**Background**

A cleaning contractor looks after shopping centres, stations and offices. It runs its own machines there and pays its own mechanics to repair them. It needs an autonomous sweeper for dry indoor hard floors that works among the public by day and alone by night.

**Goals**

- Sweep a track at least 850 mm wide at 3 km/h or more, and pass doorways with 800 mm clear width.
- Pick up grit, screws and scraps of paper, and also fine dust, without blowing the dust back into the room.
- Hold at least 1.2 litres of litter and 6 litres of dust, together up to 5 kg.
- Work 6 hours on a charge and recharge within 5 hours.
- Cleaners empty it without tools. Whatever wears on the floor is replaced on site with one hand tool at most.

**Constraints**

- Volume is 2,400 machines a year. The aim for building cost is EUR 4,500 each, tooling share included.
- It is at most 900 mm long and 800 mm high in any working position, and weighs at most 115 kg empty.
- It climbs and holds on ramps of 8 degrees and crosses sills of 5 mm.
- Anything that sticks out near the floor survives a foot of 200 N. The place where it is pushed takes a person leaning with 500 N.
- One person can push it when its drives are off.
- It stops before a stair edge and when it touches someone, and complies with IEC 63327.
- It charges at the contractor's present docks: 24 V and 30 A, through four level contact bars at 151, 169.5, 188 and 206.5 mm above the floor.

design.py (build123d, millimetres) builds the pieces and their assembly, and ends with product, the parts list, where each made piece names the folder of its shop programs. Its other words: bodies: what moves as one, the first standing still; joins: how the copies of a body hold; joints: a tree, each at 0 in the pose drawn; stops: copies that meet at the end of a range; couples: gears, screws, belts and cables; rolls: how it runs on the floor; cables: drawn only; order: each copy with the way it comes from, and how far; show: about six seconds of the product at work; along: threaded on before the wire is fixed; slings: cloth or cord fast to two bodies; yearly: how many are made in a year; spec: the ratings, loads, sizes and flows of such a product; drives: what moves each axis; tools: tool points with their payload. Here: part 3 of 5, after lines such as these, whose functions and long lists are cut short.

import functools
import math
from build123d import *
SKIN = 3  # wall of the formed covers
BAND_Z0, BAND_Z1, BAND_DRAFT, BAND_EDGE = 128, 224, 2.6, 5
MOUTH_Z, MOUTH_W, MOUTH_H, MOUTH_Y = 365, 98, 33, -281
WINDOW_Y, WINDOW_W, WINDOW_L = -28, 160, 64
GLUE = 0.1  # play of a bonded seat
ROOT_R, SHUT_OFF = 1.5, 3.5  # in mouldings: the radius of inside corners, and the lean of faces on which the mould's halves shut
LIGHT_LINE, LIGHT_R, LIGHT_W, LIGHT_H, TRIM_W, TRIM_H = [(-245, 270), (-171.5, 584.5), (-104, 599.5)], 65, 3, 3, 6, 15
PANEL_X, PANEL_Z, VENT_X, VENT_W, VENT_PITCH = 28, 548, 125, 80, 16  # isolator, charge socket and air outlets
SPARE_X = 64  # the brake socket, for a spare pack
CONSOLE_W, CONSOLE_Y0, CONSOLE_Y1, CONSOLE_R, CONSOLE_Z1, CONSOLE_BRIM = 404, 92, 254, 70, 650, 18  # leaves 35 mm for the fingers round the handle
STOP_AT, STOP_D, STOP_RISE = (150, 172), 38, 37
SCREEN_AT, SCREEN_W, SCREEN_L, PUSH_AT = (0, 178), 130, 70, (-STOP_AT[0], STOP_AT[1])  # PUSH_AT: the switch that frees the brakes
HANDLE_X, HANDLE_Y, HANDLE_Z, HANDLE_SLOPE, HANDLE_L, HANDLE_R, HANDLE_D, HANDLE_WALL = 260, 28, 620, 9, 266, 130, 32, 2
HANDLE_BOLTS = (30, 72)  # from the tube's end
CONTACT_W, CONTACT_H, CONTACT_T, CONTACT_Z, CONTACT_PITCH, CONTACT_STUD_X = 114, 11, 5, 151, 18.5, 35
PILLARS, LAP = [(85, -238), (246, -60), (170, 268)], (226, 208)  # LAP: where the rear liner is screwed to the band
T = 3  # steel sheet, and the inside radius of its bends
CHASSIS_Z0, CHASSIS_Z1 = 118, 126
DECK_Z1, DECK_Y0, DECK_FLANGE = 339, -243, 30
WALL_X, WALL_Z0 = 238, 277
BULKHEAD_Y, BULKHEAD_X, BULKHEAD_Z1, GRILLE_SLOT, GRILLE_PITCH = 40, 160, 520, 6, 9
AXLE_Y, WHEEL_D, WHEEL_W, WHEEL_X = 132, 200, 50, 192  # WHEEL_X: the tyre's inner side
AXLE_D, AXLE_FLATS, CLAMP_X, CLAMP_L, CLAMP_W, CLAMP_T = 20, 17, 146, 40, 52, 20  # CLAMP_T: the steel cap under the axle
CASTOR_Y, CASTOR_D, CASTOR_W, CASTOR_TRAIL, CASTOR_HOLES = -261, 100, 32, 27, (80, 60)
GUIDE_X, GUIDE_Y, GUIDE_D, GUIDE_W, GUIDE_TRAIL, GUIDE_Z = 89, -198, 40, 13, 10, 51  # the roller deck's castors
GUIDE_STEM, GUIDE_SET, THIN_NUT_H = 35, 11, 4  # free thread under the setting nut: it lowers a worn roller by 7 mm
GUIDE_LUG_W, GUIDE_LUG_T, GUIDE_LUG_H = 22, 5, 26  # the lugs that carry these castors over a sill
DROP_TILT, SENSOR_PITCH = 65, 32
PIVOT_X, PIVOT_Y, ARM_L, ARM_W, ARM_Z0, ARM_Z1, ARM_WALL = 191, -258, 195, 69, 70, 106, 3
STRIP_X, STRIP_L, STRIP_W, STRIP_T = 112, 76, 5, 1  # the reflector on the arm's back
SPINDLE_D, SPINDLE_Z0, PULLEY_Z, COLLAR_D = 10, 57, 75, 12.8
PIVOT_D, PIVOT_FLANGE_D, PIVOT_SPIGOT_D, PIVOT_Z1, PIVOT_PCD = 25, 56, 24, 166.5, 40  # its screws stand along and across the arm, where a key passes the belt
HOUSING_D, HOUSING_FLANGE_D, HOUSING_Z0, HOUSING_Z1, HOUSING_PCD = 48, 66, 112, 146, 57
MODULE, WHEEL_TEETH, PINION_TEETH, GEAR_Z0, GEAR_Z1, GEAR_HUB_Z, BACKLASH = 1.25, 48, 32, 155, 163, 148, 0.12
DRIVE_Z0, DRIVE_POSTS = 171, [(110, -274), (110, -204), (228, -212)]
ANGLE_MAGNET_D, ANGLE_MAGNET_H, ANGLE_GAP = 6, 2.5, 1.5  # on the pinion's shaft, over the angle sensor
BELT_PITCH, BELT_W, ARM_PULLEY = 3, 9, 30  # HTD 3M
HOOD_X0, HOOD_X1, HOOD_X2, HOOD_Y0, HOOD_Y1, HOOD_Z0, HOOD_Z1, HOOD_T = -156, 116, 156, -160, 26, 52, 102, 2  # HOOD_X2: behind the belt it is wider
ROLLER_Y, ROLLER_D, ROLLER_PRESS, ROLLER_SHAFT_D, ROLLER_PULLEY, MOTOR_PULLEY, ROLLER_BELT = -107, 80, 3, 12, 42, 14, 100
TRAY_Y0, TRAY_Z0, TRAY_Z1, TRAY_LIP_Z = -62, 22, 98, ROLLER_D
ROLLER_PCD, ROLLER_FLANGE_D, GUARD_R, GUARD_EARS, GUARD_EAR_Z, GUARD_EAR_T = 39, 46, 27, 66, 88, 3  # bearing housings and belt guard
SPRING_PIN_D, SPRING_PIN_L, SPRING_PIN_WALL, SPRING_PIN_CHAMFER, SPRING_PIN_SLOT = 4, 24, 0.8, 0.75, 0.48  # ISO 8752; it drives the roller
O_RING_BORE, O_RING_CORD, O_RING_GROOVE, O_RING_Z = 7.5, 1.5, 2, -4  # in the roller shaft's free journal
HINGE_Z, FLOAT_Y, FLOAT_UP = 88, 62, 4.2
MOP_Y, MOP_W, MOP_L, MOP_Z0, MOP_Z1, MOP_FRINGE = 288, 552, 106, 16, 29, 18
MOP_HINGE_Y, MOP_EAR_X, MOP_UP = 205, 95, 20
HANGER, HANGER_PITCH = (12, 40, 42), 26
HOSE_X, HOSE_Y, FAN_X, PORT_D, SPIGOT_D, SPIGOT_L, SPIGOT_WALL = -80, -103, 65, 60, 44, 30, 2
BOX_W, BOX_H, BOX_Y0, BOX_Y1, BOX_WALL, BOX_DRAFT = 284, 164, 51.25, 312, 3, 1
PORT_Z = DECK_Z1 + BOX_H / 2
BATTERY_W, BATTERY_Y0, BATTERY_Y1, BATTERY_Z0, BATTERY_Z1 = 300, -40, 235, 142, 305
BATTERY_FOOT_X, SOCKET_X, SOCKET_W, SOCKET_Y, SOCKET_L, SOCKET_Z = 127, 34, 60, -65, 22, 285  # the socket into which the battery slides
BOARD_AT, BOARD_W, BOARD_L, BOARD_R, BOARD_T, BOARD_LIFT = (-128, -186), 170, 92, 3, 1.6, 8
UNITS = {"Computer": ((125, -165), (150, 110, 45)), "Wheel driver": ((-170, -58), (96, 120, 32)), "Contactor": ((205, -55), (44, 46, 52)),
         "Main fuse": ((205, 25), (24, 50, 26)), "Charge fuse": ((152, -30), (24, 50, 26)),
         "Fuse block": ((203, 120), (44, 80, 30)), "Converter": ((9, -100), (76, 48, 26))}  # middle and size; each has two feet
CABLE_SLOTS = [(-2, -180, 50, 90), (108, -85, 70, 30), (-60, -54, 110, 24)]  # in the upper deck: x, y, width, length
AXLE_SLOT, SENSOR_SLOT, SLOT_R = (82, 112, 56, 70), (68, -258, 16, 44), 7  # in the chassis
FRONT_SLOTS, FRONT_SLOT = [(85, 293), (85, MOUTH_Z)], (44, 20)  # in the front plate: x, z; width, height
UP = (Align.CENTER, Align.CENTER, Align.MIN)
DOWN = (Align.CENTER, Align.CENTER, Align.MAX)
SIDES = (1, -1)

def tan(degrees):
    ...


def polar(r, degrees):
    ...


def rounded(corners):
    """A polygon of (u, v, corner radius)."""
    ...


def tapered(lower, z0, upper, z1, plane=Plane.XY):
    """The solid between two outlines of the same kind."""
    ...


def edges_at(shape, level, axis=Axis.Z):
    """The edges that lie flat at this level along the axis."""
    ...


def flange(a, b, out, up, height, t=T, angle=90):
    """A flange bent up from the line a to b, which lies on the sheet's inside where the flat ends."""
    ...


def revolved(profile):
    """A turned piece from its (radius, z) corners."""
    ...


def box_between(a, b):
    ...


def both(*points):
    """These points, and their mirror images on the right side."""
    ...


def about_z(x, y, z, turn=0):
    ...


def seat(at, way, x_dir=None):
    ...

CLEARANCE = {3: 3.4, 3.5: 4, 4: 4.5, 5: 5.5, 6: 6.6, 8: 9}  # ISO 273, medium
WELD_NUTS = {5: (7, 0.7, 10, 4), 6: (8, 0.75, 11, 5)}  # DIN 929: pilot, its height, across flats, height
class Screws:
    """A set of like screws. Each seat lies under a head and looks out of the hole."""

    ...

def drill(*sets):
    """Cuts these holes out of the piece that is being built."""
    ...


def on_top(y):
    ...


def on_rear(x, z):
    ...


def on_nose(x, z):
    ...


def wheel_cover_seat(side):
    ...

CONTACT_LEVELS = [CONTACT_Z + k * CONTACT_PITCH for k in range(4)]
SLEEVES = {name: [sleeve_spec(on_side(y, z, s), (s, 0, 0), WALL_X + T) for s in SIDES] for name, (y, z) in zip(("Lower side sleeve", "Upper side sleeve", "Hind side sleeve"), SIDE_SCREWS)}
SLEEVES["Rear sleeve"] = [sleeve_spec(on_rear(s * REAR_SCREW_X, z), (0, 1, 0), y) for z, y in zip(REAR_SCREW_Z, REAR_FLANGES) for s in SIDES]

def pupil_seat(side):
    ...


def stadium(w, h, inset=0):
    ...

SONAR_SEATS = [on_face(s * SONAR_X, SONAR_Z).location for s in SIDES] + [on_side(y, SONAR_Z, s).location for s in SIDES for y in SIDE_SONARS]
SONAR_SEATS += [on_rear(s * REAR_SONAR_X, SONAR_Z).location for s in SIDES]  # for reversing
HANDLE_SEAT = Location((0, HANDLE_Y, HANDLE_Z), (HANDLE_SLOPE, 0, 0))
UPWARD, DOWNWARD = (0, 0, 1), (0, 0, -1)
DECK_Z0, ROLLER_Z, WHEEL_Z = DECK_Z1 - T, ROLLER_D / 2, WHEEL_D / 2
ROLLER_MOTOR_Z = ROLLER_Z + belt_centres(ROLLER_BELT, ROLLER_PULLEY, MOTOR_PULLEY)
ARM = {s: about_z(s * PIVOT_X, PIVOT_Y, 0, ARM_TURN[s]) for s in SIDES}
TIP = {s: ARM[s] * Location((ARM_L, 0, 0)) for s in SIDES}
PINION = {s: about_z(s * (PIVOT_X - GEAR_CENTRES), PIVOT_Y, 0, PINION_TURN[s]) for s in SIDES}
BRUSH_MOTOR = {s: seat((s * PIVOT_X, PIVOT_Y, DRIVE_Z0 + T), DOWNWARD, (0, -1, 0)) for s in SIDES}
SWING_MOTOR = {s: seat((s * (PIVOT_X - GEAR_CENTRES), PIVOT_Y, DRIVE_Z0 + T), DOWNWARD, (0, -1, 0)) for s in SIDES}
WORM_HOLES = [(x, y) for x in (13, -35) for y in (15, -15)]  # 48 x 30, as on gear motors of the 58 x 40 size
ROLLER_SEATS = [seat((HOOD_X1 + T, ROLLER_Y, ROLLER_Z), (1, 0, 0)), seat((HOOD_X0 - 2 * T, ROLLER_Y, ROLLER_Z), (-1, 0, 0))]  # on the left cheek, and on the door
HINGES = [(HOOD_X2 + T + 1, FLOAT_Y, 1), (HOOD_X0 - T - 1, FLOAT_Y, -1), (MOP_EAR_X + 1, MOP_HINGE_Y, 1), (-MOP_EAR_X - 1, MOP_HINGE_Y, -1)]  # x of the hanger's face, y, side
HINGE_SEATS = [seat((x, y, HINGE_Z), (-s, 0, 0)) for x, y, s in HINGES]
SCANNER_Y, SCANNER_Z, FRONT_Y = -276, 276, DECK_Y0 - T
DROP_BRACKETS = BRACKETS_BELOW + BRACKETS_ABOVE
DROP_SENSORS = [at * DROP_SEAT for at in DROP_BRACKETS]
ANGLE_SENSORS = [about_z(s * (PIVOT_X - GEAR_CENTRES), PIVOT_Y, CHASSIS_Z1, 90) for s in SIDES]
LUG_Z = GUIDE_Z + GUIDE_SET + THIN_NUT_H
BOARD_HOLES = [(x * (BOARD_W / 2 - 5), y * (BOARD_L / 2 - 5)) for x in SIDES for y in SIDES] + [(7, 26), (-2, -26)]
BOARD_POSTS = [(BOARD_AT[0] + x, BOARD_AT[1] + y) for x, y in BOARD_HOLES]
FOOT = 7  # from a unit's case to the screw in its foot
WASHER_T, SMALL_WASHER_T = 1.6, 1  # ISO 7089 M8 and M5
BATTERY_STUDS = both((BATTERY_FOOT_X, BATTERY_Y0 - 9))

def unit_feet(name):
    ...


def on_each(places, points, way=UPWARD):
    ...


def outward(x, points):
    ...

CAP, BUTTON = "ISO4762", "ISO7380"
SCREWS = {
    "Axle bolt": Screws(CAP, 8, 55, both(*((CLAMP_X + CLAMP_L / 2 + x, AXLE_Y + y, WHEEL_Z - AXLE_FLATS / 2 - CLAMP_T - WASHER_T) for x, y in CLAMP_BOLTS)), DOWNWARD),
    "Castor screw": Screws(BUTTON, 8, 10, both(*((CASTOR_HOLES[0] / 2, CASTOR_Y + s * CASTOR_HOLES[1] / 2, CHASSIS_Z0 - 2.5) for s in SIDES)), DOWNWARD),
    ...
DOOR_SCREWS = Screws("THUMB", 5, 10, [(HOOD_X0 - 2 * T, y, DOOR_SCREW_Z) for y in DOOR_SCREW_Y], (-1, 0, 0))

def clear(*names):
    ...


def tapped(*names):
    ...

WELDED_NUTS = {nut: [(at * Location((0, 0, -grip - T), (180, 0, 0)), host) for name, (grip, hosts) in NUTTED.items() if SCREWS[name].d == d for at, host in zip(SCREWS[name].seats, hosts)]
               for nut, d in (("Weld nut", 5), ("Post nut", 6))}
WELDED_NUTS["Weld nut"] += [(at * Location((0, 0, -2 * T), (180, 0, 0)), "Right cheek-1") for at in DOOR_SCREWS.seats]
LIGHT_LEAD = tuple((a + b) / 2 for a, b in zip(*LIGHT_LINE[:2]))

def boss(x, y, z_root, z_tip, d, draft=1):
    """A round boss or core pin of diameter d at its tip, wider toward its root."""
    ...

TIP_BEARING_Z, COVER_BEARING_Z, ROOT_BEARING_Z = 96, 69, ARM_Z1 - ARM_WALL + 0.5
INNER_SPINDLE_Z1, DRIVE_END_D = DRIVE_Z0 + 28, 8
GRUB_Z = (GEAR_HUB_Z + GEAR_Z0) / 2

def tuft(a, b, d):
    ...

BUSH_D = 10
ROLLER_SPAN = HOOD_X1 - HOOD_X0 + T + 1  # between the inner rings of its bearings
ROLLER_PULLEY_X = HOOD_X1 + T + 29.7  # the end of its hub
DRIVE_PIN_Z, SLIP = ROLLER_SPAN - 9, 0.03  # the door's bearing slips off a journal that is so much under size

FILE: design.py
def make_roller():
    """A tube with six winding rows of bristles, slotted for the shaft's pin. They are ROLLER_PRESS longer, and drawn as the floor bends them."""
    z0, z1 = 6, ROLLER_SPAN - 3
    with BuildSketch(Plane.XY.offset(z0)) as rows:
        Circle(19)
        with PolarLocations(0, 6):
            Rectangle(ROLLER_D / 2 - 0.2, 3, align=(Align.MIN, Align.CENTER))
    with BuildPart() as roller:
        add(Solid.extrude_linear_with_rotation(rows.sketch.faces()[0], (0, 0, z0), (0, 0, z1 - z0), 90))
        with Locations((0, 0, 0.3)):
            Cylinder(7.5, z0, align=UP)  # its nose meets the bearing's inner ring
        Hole(ROLLER_SHAFT_D / 2 + 0.05, 600)
        with Locations((0, 0, DRIVE_PIN_Z - SPRING_PIN_D / 2 - 0.3)):
            Box(SPRING_PIN_L + 2, SPRING_PIN_D + 0.3, 10, align=UP, mode=Mode.SUBTRACT)
    return roller.part


GUARD_SEAT, GUARD_DEEP = seat((HOOD_X1 + T, ROLLER_Y, ROLLER_Z), (1, 0, 0)), 36


def guard_body(depth=0):
    def outline(inset):
        r, rise = GUARD_R - inset, ROLLER_MOTOR_Z - ROLLER_Z
        with BuildSketch() as sketch:
            with Locations((0, rise / 2)):
                SlotCenterToCenter(rise, 2 * r, rotation=90)
        return sketch.sketch
    with BuildPart() as body:
        add(tapered(outline(depth - depth * tan(1)), -depth, outline(depth + (GUARD_DEEP - depth) * tan(1)), GUARD_DEEP - depth))
        fillet(body.faces().sort_by(Axis.Z)[-1].edges(), 4 - depth)
    return body.part


def make_belt_guard():
    with BuildPart() as guard:
        add(guard_body())
        with BuildSketch():
            with Locations((0, GUARD_EAR_Z - ROLLER_Z)):
                SlotCenterToCenter(GUARD_EARS, 10)
                with GridLocations(GUARD_EARS, 0, 2, 1):
                    Circle(CLEARANCE[3.5] / 2, mode=Mode.SUBTRACT)
        extrude(amount=GUARD_EAR_T)
        add(guard_body(2.2), mode=Mode.SUBTRACT)
    return guard.part


TRAY_X0, TRAY_X1, TRAY_W, TRAY_WALL = HOOD_X0 - 6, HOOD_X2 - 4.3, HOOD_Y1 - HOOD_T - TRAY_Y0 - 1, 2
TRAY_Y = TRAY_Y0 + 0.5 + TRAY_W / 2


def tray_body(depth=0):
    def outline(z):
        inset = depth + (TRAY_Z1 - z) * tan(1)
        with BuildSketch() as sketch:
            with Locations(((TRAY_X0 + TRAY_X1) / 2, TRAY_Y)):
                RectangleRounded(TRAY_X1 - TRAY_X0 - 2 * inset, TRAY_W - 2 * inset, 7 - inset)
        return sketch.sketch
    z0, z1 = TRAY_Z0 + depth, TRAY_Z1 + depth
    with BuildPart() as body:
        add(tapered(outline(z0), z0, outline(z1), z1))
        fillet(body.faces().sort_by(Axis.Z)[0].edges(), 3.5 - depth)
    return body.part


def tray_mouth(ahead=2):
    """The gap in the tray's front wall, over which the litter flies in, from so far ahead of it."""
    outline = rounded([(HOOD_X0 + 7, TRAY_LIP_Z), (HOOD_X1 - 2, TRAY_LIP_Z), (HOOD_X1 + 2, TRAY_Z1 + 1), (HOOD_X0 + 3, TRAY_Z1 + 1)])
    return Solid.extrude((Plane.XZ.offset(ahead - TRAY_Y0) * outline).faces()[0], (0, ahead + 6, 0))


TRAY_MAGNET_SEAT = seat((TRAY_X1 - 20 * tan(1), TRAY_Y, TRAY_Z1 - 20), (1, 0, -tan(1)))  # a pot magnet on its end wall clings to the left cheek


def make_litter_tray(drilled=True):  # holds 1.35 litres level with its lip, and 1.7 heaped toward its back
    lip = tapered(*(v for w, l, z in ((1.8, 49.4, TRAY_Z1 - 14), (2.4, 50, TRAY_Z1)) for v in (Pos(TRAY_X0 - 16, TRAY_Y) * Rectangle(w, l), z)))
    with BuildPart() as tray:
        add(tray_body())
        add(tray_body(TRAY_WALL), mode=Mode.SUBTRACT)
        add(tray_mouth(), mode=Mode.SUBTRACT)
        add([box_between((TRAY_X0 - 16, TRAY_Y - 25, TRAY_Z1 - 2.5), (TRAY_X0 + 1, TRAY_Y + 25, TRAY_Z1)), lip])  # the fingers hook behind its lip
        if drilled:
            with Locations(TRAY_MAGNET_SEAT):
                Cylinder(CLEARANCE[4] / 2, 4 * TRAY_WALL, mode=Mode.SUBTRACT)
    return tray.part


MOP_SCREWS = both((55, MOP_Y))


def make_mop_bracket():
    x, z, (y_stop, z_stop) = MOP_EAR_X - 2 * T, MOP_Z1 + T, (MOP_HINGE_Y + 45, HINGE_Z + (CHASSIS_Z0 - HINGE_Z - 45 * math.sin(math.radians(MOP_UP))) / math.cos(math.radians(MOP_UP)))
    y0, y1 = MOP_Y - 40, MOP_Y + 40
    ear = rounded([(y0, z + 12), (y1, z + 12), (y_stop, z_stop), (MOP_HINGE_Y - 14, HINGE_Z + 13, 12), (MOP_HINGE_Y - 14, HINGE_Z - 12, 10)])
    with BuildPart() as bracket:
        add(box_between((-x, y0, MOP_Z1), (x, y1, z)))
        for s in SIDES:
            add(flange((s * x, y0, z), (s * x, y1, z), (s, 0, 0), UPWARD, 12))
            extrude(Plane.YZ.offset(s * MOP_EAR_X) * ear, amount=T, dir=(-s, 0, 0))
        with Locations(seat((0, MOP_HINGE_Y, HINGE_Z), (1, 0, 0))):
            Cylinder(BUSH_D / 2, 300, mode=Mode.SUBTRACT)
        with Locations(*MOP_SCREWS):
            Cylinder(CLEARANCE[5] / 2, 100, mode=Mode.SUBTRACT)
    return bracket.part


def mop_body(depth=0):
    z0, z1 = MOP_Z0 - depth, MOP_Z1 - depth
    lower, upper = (stadium(MOP_W, MOP_L, depth + (z - MOP_Z0) * tan(3)) for z in (z0, z1))
    with BuildPart() as body:
        add(tapered(lower, z0, upper, z1))
        fillet(body.faces().sort_by(Axis.Z)[-1].edges(), 6 - depth)
    return body.part


def make_mop_plate():
    roof = MOP_Z1 - 3
    ribs = [tapered(Plane((0, y, 0)) * stadium(MOP_W - 50, 1.5), MOP_Z0, Plane((0, y, 0)) * stadium(MOP_W - 49.7, 1.8), roof + 1) for y in (-22, 22)]
    with BuildPart() as plate:
        add(mop_body())
        add(mop_body(3), mode=Mode.SUBTRACT)
        add(ribs + [boss(x, 0, roof + 1, MOP_Z0 + 2, 11) for x, _ in MOP_SCREWS])
        with Locations(*((x, 0) for x, _ in MOP_SCREWS)):
            Cylinder(3, 100, mode=Mode.SUBTRACT)  # for M5 heat-set inserts
    return plate.part


def make_mop_pad():
    inner, outer = (stadium(MOP_W, MOP_L, -d).faces()[0].outer_wire() for d in (0, MOP_FRINGE))
    with BuildPart() as pad:
        add(tapered(stadium(MOP_W, MOP_L, 8), 0.1, stadium(MOP_W, MOP_L, 8), 8))
        add(tapered(stadium(MOP_W, MOP_L, -5), 8, stadium(MOP_W, MOP_L, -3), MOP_Z0))
        add([tuft(inner @ (k / 140) + Vector(0, 0, 12), outer @ (k / 140) + Vector(0, 0, 1.2), 2.5) for k in range(140)])
    return pad.part


# ======================================================================== Dust box
def box_outline(inset=0):
    with BuildSketch() as outline:
        RectangleRounded(BOX_W - 2 * inset, BOX_H - 2 * inset, 16 - inset)
    return outline.sketch


BOX_SEAT, BOX_DEEP = seat((0, BOX_Y0, PORT_Z), (0, *polar(1, -BOX_DRAFT)), (-1, 0, 0)), round(BOX_Y1 - BOX_Y0)  # it leans by its draft, so its floor lies flat on the deck
LID_T, LID_GAP, LID_GASKET_T, LID_GASKET_W, INLET_L, GRIP_PITCH = 2.5, 2, 3, 3.5, 14, 96
LID_SEAT = BOX_SEAT * Pos(0, 0, -LID_GAP)
BOX_MAGNETS = [(7.5, y, BULKHEAD_Y - BOX_Y0 + LID_GAP + 0.15 - y * tan(BOX_DRAFT)) for y in (-58, 58)]
LUG_L, LUG_H, STRAP_W, STRAP_T, STRAP_BAR, STRAP_WINDOW = 20, 1.6, 32, 3, 8, 16  # the lid's two catches
SCREWS["Box grip screw"] = Screws(BUTTON, 5, 12, on_each([BOX_SEAT], both((GRIP_PITCH / 2, 0, BOX_DEEP - BOX_WALL - SMALL_WASHER_T)), DOWNWARD))
BOX_SWITCH_SEAT = seat((14, BULKHEAD_Y, PORT_Z + BOX_MAGNETS[1][1]), (0, 1, 0))  # beside the upper magnet


def box_body(depth=0):
    z1 = BOX_DEEP - depth
    with BuildPart() as body:
        add(tapered(box_outline(depth - depth * tan(BOX_DRAFT)), -depth, box_outline(depth + z1 * tan(BOX_DRAFT)), z1))
        fillet(body.faces().sort_by(Axis.Z)[-1].edges(), 8 - depth)
    return body.part


def on_box_side(side, y, *levels):
    """A block that tapers between two levels, each (z, from, to, width); from and to count outward from the box's side."""
    return tapered(*(v for z, a, b, w in levels for v in (Pos(side * (BOX_W + a + b) / 2, y) * Rectangle(b - a, w), z)))


def make_dust_box():
    """9.7 litres beside the filter. It is drawn standing on its mouth."""
    lugs = [on_box_side(s, y, (0, -2, LUG_H, 2.2), (LUG_L, -2, LUG_H - 0.3, 1.6)) for s in SIDES for y in (-6, 0, 6)]
    with BuildPart() as box:
        add(box_body())
        add(lugs)
        add(box_body(BOX_WALL), mode=Mode.SUBTRACT)
        with Locations(*both((GRIP_PITCH / 2, 0, BOX_DEEP))):
            Hole(CLEARANCE[5] / 2, 2 * BOX_WALL)
    return box.part


FILTER_X, FILTER_W, FILTER_H, FILTER_L, FILTER_PLEATS, FILTER_Z, FILTER_COLLAR = -50, 156, 136, 40, 43, 10, 22  # on the lid; FILTER_Z: the clean air's room under it
MAGNET_D, MAGNET_H = 20, 5


def filter_outline(inset=0):
    with BuildSketch() as outline:
        with Locations((FILTER_X, 0)):
            RectangleRounded(FILTER_W - 2 * inset, FILTER_H - 2 * inset, 6 - inset)
    return outline.sketch


def strap_windows():
    """The openings in the lid's straps, which drop over the box's lugs. They widen toward the lid on all four sides."""
    top = LID_GAP + LUG_L
    levels = [(z, 0.35 - lean, STRAP_T + 1 + lean, STRAP_WINDOW + 2 * lean) for z in (-LID_T, top) for lean in [(top - z) * tan(SHUT_OFF)]]
    return [on_box_side(s, 0, *levels) for s in SIDES]


def make_dust_box_lid():
    """Two straps snap over the box's lugs; a fingertip bends each one clear."""
    plug, bar, top = 0.2 + LID_GASKET_W, LID_GAP + LUG_L + 3, LID_GAP + LUG_L + STRAP_BAR
    straps = [on_box_side(s, 0, *levels) for s in SIDES for levels in (
        ((-LID_T, -1, STRAP_T, STRAP_W), (0, -1, STRAP_T, STRAP_W)), ((0, 0.1, STRAP_T, STRAP_W), (bar, 0.4, STRAP_T - 0.3, STRAP_W - 4)),
        ((bar, 0.4, STRAP_T - 0.3, STRAP_W - 4), (top, LUG_H + 0.3, STRAP_T - 0.4, STRAP_W - 4.8)))]  # foot, legs and lead-in
    windows = strap_windows()
    collar, socket = (tapered(filter_outline(a), 0, filter_outline(b), FILTER_COLLAR) for a, b in ((-2.1, -1.85), (0.2, -0.05)))
    ledges = [tapered(*(v for z, w in ((0, 1.6), (FILTER_Z, 1.3)) for v in (Pos(FILTER_X + x, s * (FILTER_H / 2 - 4)) * Rectangle(w, 8.4 + w), z))) for x in (-55, 0, 55) for s in SIDES]
    with BuildPart() as lid:
        extrude(box_outline(0.2), amount=-LID_T)
        add(tapered(box_outline(plug), 0, box_outline(plug + 10 * tan(BOX_DRAFT)), 10))  # the skirt that centres it in the box
        add(tapered(box_outline(plug + 2.2), 0, box_outline(plug + 2), 11), mode=Mode.SUBTRACT)
        add([collar - socket, boss(-HOSE_X, 0, 0, INLET_L, PORT_D + 4)])  # for the filter, and for the bag
        add([boss(x, y, -LID_T, z + 2, MAGNET_D + 4) for x, y, z in BOX_MAGNETS])
        rim = lid.faces().filter_by(Plane.XY).filter_by_position(Axis.Z, -LID_T, 0).sort_by(lambda f: f.outer_wire().length)[-2:]
        fillet([e for level in (0, -LID_T) for e in edges_at(lid.part, level) if not any(e in f.outer_wire().edges() for f in rim)], LID_T / 2)  # the roots of walls and bosses
        add(straps + ledges)
        drill(windows, [boss(-x, 0, INLET_L + 1, -LID_T - 1, PORT_D - 1.2) for x in (HOSE_X, FAN_X)])
        with Locations(*((x, y, z + MAGNET_H) for x, y, z in BOX_MAGNETS)):
            Cylinder((MAGNET_D + GLUE) / 2, 10, align=DOWN, mode=Mode.SUBTRACT)
    return lid.part


def make_lid_gasket():
    """The box's rim presses it from 3 to 2 mm."""
    with BuildPart() as gasket:
        extrude(box_outline(0.2), amount=LID_GASKET_T)
        extrude(box_outline(0.2 + LID_GASKET_W), amount=LID_GASKET_T, mode=Mode.SUBTRACT)
    return gasket.part


def make_dust_bag():
    """Takes the dust before the filter does. It is drawn as the air fills it."""
    z0, z1, z2, neck = 5, FILTER_Z + FILTER_L + 8, BOX_DEEP - 12, (Pos(-HOSE_X + 4, 0), (92, BOX_H - 24))
    outside, inside = ([Solid.extrude((Pos(0, 0, z0 + t) * neck[0] * RectangleRounded(*(v - 2 * t for v in neck[1]), 15 - t)).faces()[0], (0, 0, z1)),
                        Solid.extrude((Pos(0, 0, z1 + t) * RectangleRounded(BOX_W - 24 - 2 * t, BOX_H - 24 - 2 * t, 15 - t)).faces()[0], (0, 0, z2 - z1 - 2 * t))] for t in (0, 1.5))
    with BuildPart() as bag:
        add(outside)
        add(inside, mode=Mode.SUBTRACT)
        with Locations((-HOSE_X, 0, z0)):
            Cylinder(PORT_D / 2 + 8, 5, align=UP)  # its rubber collar
            Cylinder(PORT_D / 2 + 1.8, 5, align=UP, mode=Mode.SUBTRACT)
    return bag.part


def make_filter():
    """A pleated panel of 0.42 m2 in a rubber frame, which seals in the lid's collar; 25 l/s cross it at 0.06 m/s."""
    x0, pitch = FILTER_X - FILTER_W / 2 + 3, (FILTER_W - 6) / FILTER_PLEATS
    fold = [(x0 + k * pitch / 2, FILTER_Z + (FILTER_L - 4) * (k % 2)) for k in range(2 * FILTER_PLEATS + 1)]
    frame = filter_outline(-0.2) - filter_outline(4)
    with BuildPart() as panel:
        with BuildSketch(Plane.XZ):
            Polygon(*fold, *((x, z + 4) for x, z in fold[::-1]), align=None)
        extrude(amount=FILTER_H / 2 - 3, both=True)
        extrude(Plane.XY.offset(FILTER_Z) * frame, amount=FILTER_L, dir=UPWARD)
    return panel.part


def make_box_switch():
    with BuildPart() as switch:
        Box(14, 23, 6, align=UP)
        fillet(switch.edges().filter_by(Axis.Z), 1.5)
    return switch.part


def make_port_gasket():
    """Soft polyurethane foam, which the lid presses from 10 to 6.75 mm."""
    with BuildPart() as gasket:
        Cylinder(PORT_D / 2 + 12, 10, align=UP)
        Hole(PORT_D / 2 + 2)
    return gasket.part


def make_hose():
    bend, z0, y1 = 85, HOOD_Z1 + SPIGOT_L + 4, BULKHEAD_Y - T - SPIGOT_L - 4
    with BuildPart() as hose:
        with BuildLine():
            FilletPolyline((HOSE_X, HOSE_Y, z0), (HOSE_X, HOSE_Y, PORT_Z), (HOSE_X, y1, PORT_Z), radius=bend)
        with BuildSketch(Plane((HOSE_X, HOSE_Y, z0))):
            Circle(SPIGOT_D / 2 + 2.5)
            Circle(SPIGOT_D / 2, mode=Mode.SUBTRACT)
        sweep()
    return hose.part


def make_hose_cuff():
    """It is pushed over the spigot and takes the hose's end."""
    r, l, grip = SPIGOT_D / 2, SPIGOT_L, 0.5
    return revolved([(r - grip, 10), (r + 2.5, 10), (r + 2.5, l), (r + 5, l + 2), (r + 5, l + 16), (r + 2.5 - grip, l + 16), (r + 2.5 - grip, l + 4), (r - grip, l + 4)])


def make_control_board():
    with BuildPart() as board:
        with BuildSketch():
            RectangleRounded(BOARD_W, BOARD_L, BOARD_R)
            with Locations(*BOARD_HOLES):
                Circle(1.6, mode=Mode.SUBTRACT)
        extrude(amount=BOARD_T)
    return board.part


# ======================================================================== Bought parts, drawn to their outside sizes
HEADS = {(CAP, 3): (5.5, 3, 2.5), (CAP, 4): (7, 4, 3), (CAP, 5): (8.5, 5, 4), (CAP, 6): (10, 6, 5), (CAP, 8): (13, 8, 6), (BUTTON, 3): (5.7, 1.65, 2), (BUTTON, 4): (7.6, 2.2, 2.5),
         (BUTTON, 5): (9.5, 2.75, 3), (BUTTON, 6): (10.5, 3.3, 4), (BUTTON, 8): (14, 4.4, 5), ("TAPPING", 3.5): (6.6, 2.9, 2.5)}  # diameter, height, key


def key_socket(z, key, deep):
    with BuildPart() as socket:
        with BuildSketch(Plane.XY.offset(z)):
            RegularPolygon(key / 2, 6, major_radius=False)
        extrude(amount=-deep)
    return socket.part


@functools.cache
def make_screw(standard, d, length):
    head, high, key = HEADS[standard, d]
    tip = [(0, -length), (0.1 * d, -length), (d / 2, 0.8 * d - length)] if standard == "TAPPING" else [(0, -length), (0.38 * d, -length), (d / 2, 0.12 * d - length)]
    crown = [(head / 2, 0.9 * high), (0.45 * head, high)] if standard == CAP else [(head / 2, 0.15 * high), (0.45 * head, 0.45 * high), (0.34 * head, 0.8 * high), (0.22 * head, high)]
    with BuildPart() as screw:
        add(revolved([*tip, (d / 2, 0), (head / 2, 0), *crown, (0, high)]))
        add(key_socket(high, key, 0.55 * high), mode=Mode.SUBTRACT)
    return screw.part


@functools.cache
def make_set_screw(length):  # ISO 4026 M4
    with BuildPart() as screw:
        add(revolved([(0, -length), (1.5, -length), (2, 0.5 - length), (2, 0), (0, 0)]))
        add(key_socket(0, 2, 2), mode=Mode.SUBTRACT)
    return screw.part


@functools.cache
def make_nut(d, flats, high, flange_d=0):
    with BuildPart() as nut:
        with BuildSketch():
            RegularPolygon(flats / 2, 6, major_radius=False)
        extrude(amount=high)
        if flange_d:
            Cylinder(flange_d / 2, 1, align=UP)
        Hole(d / 2)
    return nut.part


@functools.cache
def make_standoff(d, flats, length, stud):
    with BuildPart() as standoff:
        with BuildSketch():
            RegularPolygon(flats / 2, 6, major_radius=False)
        extrude(amount=length)
        Cylinder(d / 2, stud, align=DOWN)
        with Locations((0, 0, length)):
            Hole(d / 2, min(length - 2, 14))
    return standoff.part


@functools.cache
def make_ring(bore, outside, high):
    with BuildPart() as ring:
        Cylinder(outside / 2, high, align=UP)
        if bore:
            Hole(bore / 2)
    return ring.part


BEARINGS = {"6805": (25, 28.8, 37, 7), "6800": (10, 12.9, 19, 5), "698": (8, 11.5, 19, 6), "6000": (10, 15.1, 26, 8)}  # bore, inner ring, outside, width


def make_inner_ring(size):
    bore, ring, _, width = BEARINGS[size]
    return make_ring(bore, ring, width)


def make_outer_ring(size):
    _, ring, outside, width = BEARINGS[size]
    return make_ring(ring + 0.1, outside, width)


@functools.cache
def make_circlip(groove, wide, thick):  # DIN 471
    with BuildPart() as clip:
        with BuildSketch():
            Circle(groove / 2 + wide)
            Circle(groove / 2, mode=Mode.SUBTRACT)
            Rectangle(2.4, groove, align=(Align.CENTER, Align.MAX), mode=Mode.SUBTRACT)
        extrude(amount=thick)
    return clip.part

def make_shoulder_screw():  # ISO 7379 8 x 10
    with BuildPart() as screw:
        add(revolved([(0, -11), (2.4, -11), (3, -10.4), (3, -2.6), (2.3, -2.6), (2.3, 0), (4, 0), (4, 10), (6.5, 10), (6.5, 15.5), (0, 15.5)]))
        add(key_socket(15.5, 4, 3.3), mode=Mode.SUBTRACT)
    return screw.part


def make_battery_stud():  # ISO 7379 6 x 10
    with BuildPart() as screw:
        add(revolved([(0, -9.5), (2, -9.5), (2.5, -9), (2.5, -2), (1.9, -2), (1.9, 0), (3, 0), (3, 10), (5, 10), (5, 14.5), (0, 14.5)]))
        add(key_socket(14.5, 3, 2.6), mode=Mode.SUBTRACT)
    return screw.part


def make_hinge_bush():
    return revolved([(4.04, 0.1), (7.5, 0.1), (7.5, 1), (BUSH_D / 2, 1), (BUSH_D / 2, 9.6), (4.04, 9.6)])


def make_thumb_screw():  # DIN 464 M5 x 10
    return revolved([(0, -10), (2.5, -10), (2.5, 0), (5, 0), (5, 7.5), (10, 7.5), (10, 11.5), (0, 11.5)])


def make_insert():  # M5 x 7
    return revolved([(2.5, 0), (3, 0), (3, -7), (2.5, -7)])


def make_hose_clip():  # DIN 3017
    r = SPIGOT_D / 2 + 2.5
    with BuildPart() as clip:
        Cylinder(r + 0.7, 9, align=UP)
        with Locations((0, r + 4, 0)):
            Box(20, 8, 9, align=UP)  # its worm's housing
        Hole(r)
    return clip.part


def make_weld_stud():  # ISO 13918 PT M5 x 16
    return revolved([(0, 0), (3.25, 0), (3.25, 0.8), (2.5, 0.8), (2.5, 16), (0, 16)])


def make_ring_terminal():
    """Its barrel is bent up."""
    with BuildPart() as terminal:
        with Locations((5.5, 0)):
            Box(21, 10, 0.8, align=UP)
        with Locations((11, 0)):
            Cylinder(3.6, 11, align=UP)
        Hole(2.65)
    return terminal.part


@functools.cache
def make_weld_nut(d):  # DIN 929
    pilot, deep, flats, high = WELD_NUTS[d]
    with BuildPart() as nut:
        add(make_nut(d, flats, high))
        Cylinder(pilot / 2, deep, align=DOWN)
        Hole(d / 2)
    return nut.part


@functools.cache
def make_lock_nut(d, flats, high, collar):  # ISO 10511
    with BuildPart() as nut:
        add(make_nut(d, flats, high))
        with Locations((0, 0, high)):
            Cone(0.47 * flats, 0.4 * flats, collar - high, align=UP)
        Hole(d / 2)
    return nut.part


def make_bonding_nut():  # M5 on a plate of 18
    return make_nut(5, 8, 6, 18)


def make_edge_guard(w, l, t):
    """A rubber channel round a cable way in plate t thick."""
    with BuildPart() as guard:
        with BuildSketch(Plane.XY.offset(-1.2), Plane.XY.offset(t)):
            RectangleRounded(w + 4, l + 4, SLOT_R + 2)
        extrude(amount=1.2)
        with BuildSketch():
            RectangleRounded(w, l, SLOT_R)
        extrude(amount=t)
        with BuildSketch():
            RectangleRounded(w - 2.4, l - 2.4, SLOT_R - 1.2)
        extrude(amount=t + 2, both=True, mode=Mode.SUBTRACT)
    return guard.part


def make_lead_bush():
    return revolved([(1.7, -1.5), (4.5, -1.5), (4.5, 0), (2.85, 0), (2.85, T), (1.7, T)])


def make_box_grip():
    with BuildPart() as grip:
        with BuildLine():
            FilletPolyline(*((s * GRIP_PITCH / 2, 0, z) for s, z in ((1, 0), (1, 30), (-1, 30), (-1, 0))), radius=14)
        with BuildSketch():
            with Locations((GRIP_PITCH / 2, 0)):
                Circle(6.5)
        sweep()
        with Locations(*both((GRIP_PITCH / 2, 0))):
            Cylinder(2.5, 11, align=UP, mode=Mode.SUBTRACT)
    return grip.part


PULLEY_HUB, PULLEY_L = 7.5, 20.2
PULLEY_MIDDLE = PULLEY_HUB + (PULLEY_L - PULLEY_HUB) / 2


@functools.cache
def make_pulley(teeth, bore, hub, flanges=2):
    """HTD 3M for a 9 mm belt, with an M4 set screw on +x. With one flange, on the hub's side, it slides into a belt that is on the other pulley."""
    r = teeth * BELT_PITCH / math.tau - 0.38
    with BuildPart() as pulley:
        with BuildSketch(Plane.XY.offset(PULLEY_HUB)):
            Circle(r)
            with PolarLocations(r - 0.3, teeth):
                Circle(1, mode=Mode.SUBTRACT)
        extrude(amount=PULLEY_L - PULLEY_HUB)
        with Locations(*[(0, 0, PULLEY_HUB), (0, 0, PULLEY_L - 1.2)][:flanges]):
            Cylinder(r + 2, 1.2, align=UP)
        Cylinder(hub / 2, PULLEY_HUB, align=UP)
        Hole(bore / 2)
        with Locations(seat((0, 0, PULLEY_HUB / 2), (1, 0, 0))):
            Cylinder(2, hub, align=UP, mode=Mode.SUBTRACT)
    return pulley.part


@functools.cache
def make_belt(n1, n2, centres):
    """A toothed belt round two pulleys, drawn without its teeth."""
    with BuildPart() as belt:
        with BuildSketch():
            for grow, mode in ((0.8, Mode.ADD), (-0.38, Mode.SUBTRACT)):
                r1, r2 = (n * BELT_PITCH / math.tau + grow for n in (n1, n2))
                a = 90 - math.degrees(math.asin((r1 - r2) / centres))
                (x1, y1), (x2, y2) = polar(r1, a), polar(r2, a)
                with BuildLine():
                    Line((x1, y1), (centres + x2, y2))
                    ThreePointArc((centres + x2, y2), (centres + r2, 0), (centres + x2, -y2))
                    Line((centres + x2, -y2), (x1, -y1))
                    ThreePointArc((x1, -y1), (-r1, 0), (x1, y1))
                make_face(mode=mode)
        extrude(amount=BELT_W / 2, both=True)
    return belt.part


@functools.cache
def make_worm_motor(w, high, can_d, can_l):
    """A worm gear motor; its mounting face is z = 0 and its can lies toward -x."""
    with BuildPart() as motor:
        with Locations((-11, 0, 0)):
            Box(58, w, high, align=DOWN)
        fillet(motor.edges().filter_by(Axis.Z), 3)
        with Locations(seat((-40, 0, -can_d / 2 - 0.5), (-1, 0, 0))):
            Cylinder(can_d / 2, can_l, align=UP)
            Box(14, 8, can_l + 6, align=UP)  # socket
        Cylinder(7, 2, align=UP)
        with Locations((0, 0, 2)):
            Hole(6.05, 32)
        with Locations(*WORM_HOLES):
            Hole(2, 7)
    return motor.part


def d_shaft(d, z0, z1, flat_from):
    with BuildPart() as shaft:
        with Locations((0, 0, z0)):
            Cylinder(d / 2, z1 - z0, align=UP)
        add(box_between((d / 2 - 1, -d, flat_from), (d, d, z1 + 1)), mode=Mode.SUBTRACT)
    return shaft.part


def make_brush_motor_output():
    """The hollow output shaft, whose bore has a flat for the spindle."""
    with BuildPart() as output:
        with Locations((0, 0, DRIVE_Z0 + 2)):
            Cylinder(6, 30, align=UP)
        with BuildSketch(Plane.XY.offset(DRIVE_Z0)):
            Circle(DRIVE_END_D / 2 + 0.03)
            with Locations((3.03, 0)):
                Rectangle(3, 10, align=(Align.MIN, Align.CENTER), mode=Mode.SUBTRACT)
        extrude(amount=40, mode=Mode.SUBTRACT)
    return output.part


def make_swing_motor_shaft():
    with BuildPart() as shaft:
        with Locations((0, 0, GEAR_HUB_Z)):
            Cylinder(DRIVE_END_D / 2, DRIVE_Z0 + 2 - GEAR_HUB_Z, align=UP)
        add(box_between((3, -5, GEAR_HUB_Z), (5, 5, GEAR_Z1)), mode=Mode.SUBTRACT)
        with Locations((0, 0, DRIVE_Z0 + 2)):
            Cylinder(6, 30, align=UP)
    return shaft.part


def make_roller_motor():
    with BuildPart() as motor:
        Cylinder(28.5, 105, align=DOWN)
        chamfer(motor.edges().group_by(Axis.Z)[0], 3)
        Cylinder(12.5, 2, align=UP)
        with Locations((0, 0, 2)):
            Hole(3.05, 30)
        with PolarLocations(19, 4, 45):
            Hole(2, 8)
    return motor.part


def make_roller_motor_shaft():
    return d_shaft(6, -27, 33, 20)


def make_hub_stator():
    """Axle and stator of a hub motor; z = 0 is the tyre's inner side."""
    z0 = CLAMP_X - WHEEL_X - 4
    with BuildPart() as stator:
        add(revolved([(4.5, z0), (AXLE_D / 2, z0), (AXLE_D / 2, 8), (66, 8), (66, WHEEL_W - 8), (0, WHEEL_W - 8), (0, z0 + 10), (4.5, z0 + 10)]))
        with Locations(*((0, s * (AXLE_FLATS / 2 + 5), z0) for s in SIDES)):
            Box(30, 10, CLAMP_L + 4, align=UP, mode=Mode.SUBTRACT)
    return stator.part


def make_hub_rotor():
    return revolved([(AXLE_D / 2 + 0.05, 2), (70, 2), (70, 0), (80, 0), (80, WHEEL_W), (70, WHEEL_W), (70, WHEEL_W - 2), (0, WHEEL_W - 2), (0, WHEEL_W - 7.8),
                     (66.8, WHEEL_W - 7.8), (66.8, 7.8), (AXLE_D / 2 + 0.05, 7.8)])


def make_tyre():
    with BuildPart() as tyre:
        Cylinder(WHEEL_D / 2, WHEEL_W, align=UP)
        fillet(tyre.edges().filter_by(GeomType.CIRCLE), 8)
        Hole(80)
    return tyre.part


def make_castor_plate():
    with BuildPart() as plate:
        with BuildSketch():
            RectangleRounded(CASTOR_HOLES[0] + 20, CASTOR_HOLES[1] + 22, 8)
            with GridLocations(*CASTOR_HOLES, 2, 2):
                Circle(4.5, mode=Mode.SUBTRACT)
        extrude(amount=-2.5)
        add(revolved([(0, -2.5), (26, -2.5), (26, -7.6), (5, -7.6), (5, -16.1), (8, -16.1), (8, -17.2), (0, -17.2)]))  # upper race and king pin
    return plate.part


def make_guide_stem():  # M8
    return revolved([(0, GUIDE_STEM), (4, GUIDE_STEM), (4, 0), (8, 0), (8, -2), (10, -2), (10, -4), (3, -4), (3, -9.2), (5, -9.2), (5, -10.2), (0, -10.2)])


@functools.cache
def make_castor_fork(d, w, trail, high, crown, race, pin, t):
    """A pressed fork that trails toward +y; z = 0 is the castor's top, crown the fork's."""
    axle, inside = d / 2 - high, w + 4
    side = rounded([(-race / 2, -crown), (race / 2, -crown), (trail + 0.1 * d, axle - 0.09 * d, 0.06 * d), (trail - 0.08 * d, axle - 0.09 * d, 0.06 * d), (-race / 2, -crown - 2 * t)])
    with BuildPart() as fork:
        extrude(Plane.YZ * side, amount=inside / 2 + t, both=True)
        with Locations((0, 0, -crown - t)):
            Box(inside, 3 * d, 2 * d, align=DOWN, mode=Mode.SUBTRACT)
        with Locations((0, 0, -crown)):
            Cylinder(race / 2 - 1, crown * 0.4, align=UP)
        Hole(pin / 2 + 0.1, 20)
        with Locations(seat((0, trail, axle), (1, 0, 0))):
            Cylinder(0.04 * d, inside + 3 * t)
    return fork.part


@functools.cache
def make_castor_wheel(d, w):
    with BuildPart() as wheel:
        Cylinder(d / 2, w)
        fillet(wheel.edges().filter_by(GeomType.CIRCLE), w / 10)
        with Locations((0, 0, w / 2), (0, 0, -w / 2)):
            Cylinder(0.36 * d, w / 8, mode=Mode.SUBTRACT)
        Cylinder(0.1 * d, w + 3.6)
        Hole(0.04 * d + 0.1)
    return wheel.part


def make_fan_case():
    """A bypass blower in its silencing shroud; its inlet lies on z = 0."""
    with BuildPart() as case:
        add(revolved([(PORT_D / 2 - 5, 0), (65, 0), (65, 42), (48, 50), (48, 86), (0, 86), (0, 80), (4.05, 80), (4.05, 40), (60, 40), (60, 4), (PORT_D / 2 - 5, 4)]))
        with BuildSketch():
            with PolarLocations(69, 3, 90):
                SlotOverall(22, 14)
            with PolarLocations(73, 3, 90):
                Circle(CLEARANCE[5] / 2, mode=Mode.SUBTRACT)
        extrude(amount=4)
        with Locations((0, 0, 24)), PolarLocations(63, 12, 15):
            Box(10, 18, 14, mode=Mode.SUBTRACT)  # outlets
    return case.part


def make_fan_rotor():
    with BuildPart() as rotor:
        add(revolved([(0, 20), (54, 20), (54, 22), (4, 24), (4, 79.8), (0, 79.8)]))
        with Locations((0, 0, 8)), PolarLocations(36, 9):
            Box(32, 1.5, 13, rotation=(0, 0, 35), align=UP)
    return rotor.part


def make_battery():
    """It slides in from behind: its front feet are forked and go under two studs, its plug into the socket."""
    with BuildPart() as battery:
        add(box_between((-BATTERY_W / 2, BATTERY_Y0, BATTERY_Z0), (BATTERY_W / 2, BATTERY_Y1, BATTERY_Z1)))
        fillet(battery.edges().filter_by(Axis.Z), 6)
        for x, y in BATTERY_STUDS:
            for y0, way, thick in ((BATTERY_Y0, -1, 9.6), (BATTERY_Y1, 1, 3)):
                add(box_between((x - 13, y0 - 15 * way, CHASSIS_Z1), (x + 13, y0, BATTERY_Z0)))
                add(box_between((x - 13, y0, CHASSIS_Z1), (x + 13, y0 + 17 * way, CHASSIS_Z1 + thick)))
            add(box_between((x - 3.5, y - 10, CHASSIS_Z1), (x + 3.5, y + 4, BATTERY_Z0)), mode=Mode.SUBTRACT)
        add(box_between((SOCKET_X - 26, SOCKET_Y + SOCKET_L / 2, SOCKET_Z - 13), (SOCKET_X + 26, BATTERY_Y0, SOCKET_Z + 13)))
        drill(clear("Battery screw"))
    return battery.part


def make_battery_socket():
    with BuildPart() as socket:
        with Locations((SOCKET_X, SOCKET_Y, DECK_Z0)):
            Box(SOCKET_W, SOCKET_L, DECK_Z0 - SOCKET_Z + 17, align=DOWN)
        drill(tapped("Socket screw"))
    return socket.part


def make_unit(name):
    """An electrical unit on two feet; those that run warm have fins."""
    w, l, h = UNITS[name][1]
    with BuildPart() as unit:
        Box(w, l, h, align=UP)
        fillet(unit.edges().filter_by(Axis.Z), 3)
        if name in ("Computer", "Wheel driver", "Converter"):
            with Locations((0, 0, h)), GridLocations(8, 0, w // 8 - 1, 1):
                Box(4, l, 12, mode=Mode.SUBTRACT)
        with BuildSketch():
            with Locations(*unit_feet(name)):
                Rectangle(2 * FOOT + 0.5, 2 * FOOT + 0.5)
                Circle(CLEARANCE[3.5] / 2, mode=Mode.SUBTRACT)
        extrude(amount=3)
    return unit.part


def make_scanner_body():
    with BuildPart() as body:
        add(box_between((-25, -292, SCANNER_Z), (25, FRONT_Y, SCANNER_Z + 34)))
        fillet(body.edges().filter_by(Axis.Z).group_by(Axis.Y)[0], 12)
        drill([at * Solid.make_cylinder(2, 10, Plane((0, 0, -10))) for at in SCREWS["Scanner screw"].seats])
    return body.part


def make_scanner_window():
    with BuildPart() as window:
        add(revolved([(0, 0), (20, 0), (12, BAND_Z1 + 2 - SCANNER_Z), (0, BAND_Z1 + 2 - SCANNER_Z)]))
        fillet(window.edges().group_by(Axis.Z)[0], 4)
    return window.part


def make_camera():
    with BuildPart() as camera:
        extrude(Plane.XZ.offset(-FRONT_Y) * Location((0, MOUTH_Z)) * stadium(90, 25), amount=25)
        with Locations(*(seat((x, FRONT_Y - 25, MOUTH_Z), (0, -1, 0)) for x in (-32, -12, 10, 32))):
            Hole(4, 1)  # lenses
        drill([at * Solid.make_cylinder(2, 10, Plane((0, 0, -10))) for at in SCREWS["Camera screw"].seats])
    return camera.part


def make_speaker():
    with BuildPart() as speaker:
        Box(66, 34, 20, align=UP)
        extrude(stadium(94, 14), amount=3)
        with GridLocations(80, 0, 2, 1):
            Hole(CLEARANCE[3] / 2)
    return speaker.part


def make_drop_sensor():
    with BuildPart() as sensor:
        Box(24, 13, 10, align=DOWN)
        extrude(stadium(SENSOR_PITCH + 8, 8), amount=-2)
        with GridLocations(SENSOR_PITCH, 0, 2, 1):
            Hole(CLEARANCE[3] / 2)
        with Locations((0, 0, -10)), GridLocations(12, 0, 2, 1):
            Cylinder(3.5, 2, mode=Mode.SUBTRACT)
    return sensor.part


def make_angle_sensor():
    """It reads the pinion's shaft, behind the slip clutch, so an arm that was knocked aside is still known."""
    with BuildPart() as sensor:
        Cylinder(11, GEAR_HUB_Z - ANGLE_MAGNET_H - ANGLE_GAP - CHASSIS_Z1, align=UP)
        extrude(stadium(SENSOR_PITCH + 8, 8), amount=3)
        with GridLocations(SENSOR_PITCH, 0, 2, 1):
            Hole(CLEARANCE[3] / 2)
    return sensor.part


def make_spring_pin():
    with BuildPart() as pin:
        with Locations((0, 0, -SPRING_PIN_L / 2)):
            Cylinder(SPRING_PIN_D / 2, SPRING_PIN_L)
            chamfer(pin.edges().filter_by(GeomType.CIRCLE), SPRING_PIN_CHAMFER, 0.5 * SPRING_PIN_WALL)
            Cylinder(SPRING_PIN_D / 2 - SPRING_PIN_WALL, SPRING_PIN_L, mode=Mode.SUBTRACT)
        with Locations((0, -SPRING_PIN_D / 2, -SPRING_PIN_L / 2)):
            Box(SPRING_PIN_SLOT, SPRING_PIN_D, SPRING_PIN_L, mode=Mode.SUBTRACT)
    return pin.part


def make_o_ring():
    with BuildPart() as ring:
        Torus((O_RING_BORE + O_RING_CORD) / 2, O_RING_CORD / 2)
    return ring.part


def make_tray_magnet():  # pot magnet 16 x 4.5 with an M4 stud
    return revolved([(0, -9), (2, -9), (2, 0), (8, 0), (8, 4.5), (0, 4.5)])


# ======================================================================== Where the copies stand: the left ones first
def lifted(places, z):
    return [at * Pos(0, 0, z) for at in places]


def flipped(places):
    return [at * Rot(180, 0, 0) for at in places]


def set_screws(places, flat, z):
    return [at * seat((flat + GRUB_L, 0, z), (1, 0, 0)) for at in places]


GRUB_L = 6
ARMS, TIPS, PINIONS = list(ARM.values()), list(TIP.values()), list(PINION.values())
SPINDLES = [at for s in SIDES for at in (ARM[s], TIP[s])]
HUBS = [seat((s * WHEEL_X, AXLE_Y, WHEEL_Z), (s, 0, 0)) for s in SIDES]
CASTOR, GUIDES = Pos(0, CASTOR_Y, CHASSIS_Z0), [Pos(s * GUIDE_X, GUIDE_Y, GUIDE_Z) for s in SIDES]
PUPILS, STOP_SEAT, PUSH_SEAT, WINDOW_SEAT = [pupil_seat(s) for s in SIDES], Pos(*STOP_AT, CONSOLE_Z1), Pos(*PUSH_AT, CONSOLE_Z1), on_top(WINDOW_Y).offset(-4).location
PANEL_SEATS = [seat(on_rear(x, PANEL_Z).origin, on_rear(0, PANEL_Z).z_dir) for x in (PANEL_X, -PANEL_X, SPARE_X)]
STUD_SEATS = flipped([on_nose(s * CONTACT_STUD_X, z).location for z in CONTACT_LEVELS for s in SIDES])
WIRED_STUDS = [STUD_SEATS[k] for k in (1, 2, 5, 6)]  # one on each contact
ROLLER_MOTOR_SEAT = seat((HOOD_X1, ROLLER_Y, ROLLER_MOTOR_Z), (1, 0, 0), DOWNWARD)
ROLLER_PULLEYS = [seat((ROLLER_PULLEY_X, ROLLER_Y, z), (-1, 0, 0), DOWNWARD) for z in (ROLLER_Z, ROLLER_MOTOR_Z)]
SPIGOTS = [Pos(HOSE_X, HOSE_Y, HOOD_Z1), seat((HOSE_X, BULKHEAD_Y - T, PORT_Z), (0, -1, 0))]
PLACES = {name: screws.seats for name, screws in SCREWS.items()} | {name: [at for _, _, at in specs] for name, specs in SLEEVES.items()} | {
    "Eye ring": PUPILS, "Eye lens": PUPILS, "Sonar bezel": SONAR_SEATS, "Sonar": SONAR_SEATS, "Sonar heads": SONAR_SEATS,
    "Seam trim": [Plane.YZ.offset(x).location for x in (WALL_X + T, -WALL_X - T - TRIM_H)],
    "Light strip": [Plane.YZ.offset(x).location for x in (WALL_X + T + TRIM_H, -WALL_X - T - TRIM_H - LIGHT_H)],
    "Wheel cover": [wheel_cover_seat(s).location for s in SIDES],
    "Contact": [on_nose(0, z).location for z in CONTACT_LEVELS], "Contact stud": STUD_SEATS, "Contact nut": lifted(STUD_SEATS, SKIN),
    "Ring terminal": lifted(WIRED_STUDS, SKIN + 5), "Terminal nut": lifted(WIRED_STUDS, SKIN + 5.8),
    "Handle plug": [HANDLE_SEAT * seat((s * HANDLE_X, 0, 0), (0, -1, 0)) for s in SIDES],
    "Handle bracket": [HANDLE_SEAT * seat((s * (WALL_X + T), 0, 0), (s, 0, 0), (0, 0, -s)) for s in SIDES],
    "Handle nut": [HANDLE_SEAT * seat((s * WALL_X, y, 0), (-s, 0, 0)) for s in SIDES for y in HANDLE_BOLTS],
    "Panel nut": [STOP_SEAT, PUSH_SEAT, *PANEL_SEATS],
    "Wall": [Pos(), Pos(-2 * WALL_X - T, 0, 0)],
    "Axle saddle": [Pos(s * (CLAMP_X + CLAMP_L / 2), AXLE_Y, WHEEL_Z) for s in SIDES], "Axle cap": [Pos(s * (CLAMP_X + CLAMP_L / 2), AXLE_Y, WHEEL_Z - AXLE_FLATS / 2) for s in SIDES],
    "Axle washer": lifted(SCREWS["Axle bolt"].seats, -WASHER_T),
    "Hanger": [Pos(x + s * HANGER[0] / 2, y, CHASSIS_Z0) for x, y, s in HINGES], "Hinge screw": HINGE_SEATS, "Hinge bush": HINGE_SEATS,
    "Band pillar": [Pos(*p, CHASSIS_Z1) for p in both(*PILLARS)], "Drive post": [Pos(*p, CHASSIS_Z1) for p in both(*DRIVE_POSTS)],
    "Board standoff": [Pos(*p, DECK_Z1) for p in BOARD_POSTS], "Drop bracket": DROP_BRACKETS, "Drop sensor": DROP_SENSORS,
    "Hub stator": HUBS, "Hub rotor": HUBS, "Tyre": HUBS,
    "Deck castor stem": GUIDES, "Deck castor fork": GUIDES, "Deck castor nut": lifted(GUIDES, LUG_Z + GUIDE_LUG_T - GUIDE_Z), "Deck setting nut": lifted(GUIDES, GUIDE_SET), "Castor lug": [Pos(s * GUIDE_X, 0, 0) for s in SIDES],
    "Deck castor wheel": [seat((s * GUIDE_X, GUIDE_Y + GUIDE_TRAIL, GUIDE_D / 2), (1, 0, 0)) for s in SIDES],
    "Arm housing": ARMS, "Arm cover": ARMS, "Arm cap": lifted(TIPS, ARM_Z1 - 1), "Pivot": ARMS, "Swing wheel": ARMS, "Swing pinion": PINIONS,
    "Arm backing": ARMS, "Arm buffer": ARMS, "Arm reflector": [at * Pos(STRIP_X, 0, ARM_Z1 + 0.2 - STRIP_T) for at in ARMS],
    "Angle sensor": ANGLE_SENSORS, "Angle magnet": lifted(PINIONS, GEAR_HUB_Z - ANGLE_MAGNET_H),
    "Pivot housing": [about_z(s * PIVOT_X, PIVOT_Y, 0, 90 - 90 * s) for s in SIDES], "Inner spindle": ARMS, "Outer spindle": TIPS,
    "Drive plate": [Pos(), Location((0, 0, 2 * DRIVE_Z0 + T), (0, 180, 0))],
    "Brush motor": list(BRUSH_MOTOR.values()), "Brush motor output": ARMS, "Swing motor": list(SWING_MOTOR.values()), "Swing motor shaft": PINIONS,
    "Pivot circlip": lifted(ARMS, GEAR_Z1 + 0.05), "Spindle circlip": lifted(ARMS, PIVOT_Z1 + 0.05),
    "Arm pulley": lifted(ARMS, PULLEY_Z), "Tip pulley": lifted(TIPS, PULLEY_Z), "Arm belt": lifted(ARMS, PULLEY_Z + PULLEY_MIDDLE), "Brush hub": SPINDLES, "Brush bristles": SPINDLES,
    "Pulley set screw": set_screws(SPINDLES, 4.5, PULLEY_Z + PULLEY_HUB / 2),
    "Wheel set screw": set_screws(ARMS, PIVOT_D / 2 - 1, GRUB_Z), "Pinion set screw": set_screws(PINIONS, DRIVE_END_D / 2 - 1, GRUB_Z),
    "Roller door screw": DOOR_SCREWS.seats,
    "Roller pulley set screw": [at for pulley, flat in zip(ROLLER_PULLEYS, (4.5, 2)) for at in set_screws([pulley], flat, PULLEY_HUB / 2)],
    "Roller bearing housing": ROLLER_SEATS, "Spigot": SPIGOTS, "Hose cuff": SPIGOTS, "Hose clip": lifted(SPIGOTS, 15),
    "Mop insert": [Pos(*p, MOP_Z1) for p in MOP_SCREWS], "Mop screw": [Pos(*p, MOP_Z1 + T) for p in MOP_SCREWS],
    "Port gasket": [seat((x, BULKHEAD_Y, PORT_Z), (0, 1, 0)) for x in (HOSE_X, FAN_X)],
    "Box magnet": [LID_SEAT * Pos(*p) for p in BOX_MAGNETS], "Sealing washer": lifted(SCREWS["Box grip screw"].seats, -SMALL_WASHER_T),
    "Tray magnet": [TRAY_MAGNET_SEAT], "Tray washer": lifted(flipped([TRAY_MAGNET_SEAT]), TRAY_WALL), "Tray nut": lifted(flipped([TRAY_MAGNET_SEAT]), TRAY_WALL + 0.8),
    "Battery stud": [Pos(*p, CHASSIS_Z1) for p in BATTERY_STUDS], "Lap nut": flipped([Pos(*p, BAND_Z1 - SKIN) for p in both(LAP)]),
    "Axle lead guard": [Pos(*p, CHASSIS_Z0) for p in both(AXLE_SLOT[:2])], "Sensor lead guard": [Pos(*p, CHASSIS_Z0) for p in both(SENSOR_SLOT[:2])],
    "Front lead guard": [seat((x, DECK_Y0, z), (0, -1, 0)) for x, z in FRONT_SLOTS], "Lead bush": outward(WALL_X, [LIGHT_LEAD])}
PLACES |= {f"{name} washer": lifted(SCREWS[f"{name} screw"].seats, -SMALL_WASHER_T) for name in ("Band", "Rear band", "Console")}
PLACES |= {nut: [at for at, _ in nuts] for nut, nuts in WELDED_NUTS.items()}
PLACES |= {name: [Pos(x, y, DECK_Z0)] for name, (x, y, _, _) in zip(("Riser guard", "Power lead guard", "Wheel lead guard"), CABLE_SLOTS)}
BEARING_SETS = {"Pivot bearing": ("6805", [at * Pos(0, 0, z) for at in ARMS for z in (HOUSING_Z0 + 1, HOUSING_Z1 - 7)]),
                "Spindle bearing": ("6800", [at * Pos(0, 0, z) for at in ARMS for z in (ROOT_BEARING_Z, PIVOT_Z1 - 5)]),
                "Cover bearing": ("6800", lifted(TIPS, COVER_BEARING_Z)), "Tip bearing": ("698", lifted(TIPS, TIP_BEARING_Z)),
                "Roller bearing": ("6000", lifted(ROLLER_SEATS, -2.5))}
PLACES |= {f"{name} {ring}": places for name, (_, places) in BEARING_SETS.items() for ring in ("inner", "outer")}


def placed(name, piece):
    return [at * piece for at in PLACES[name]]
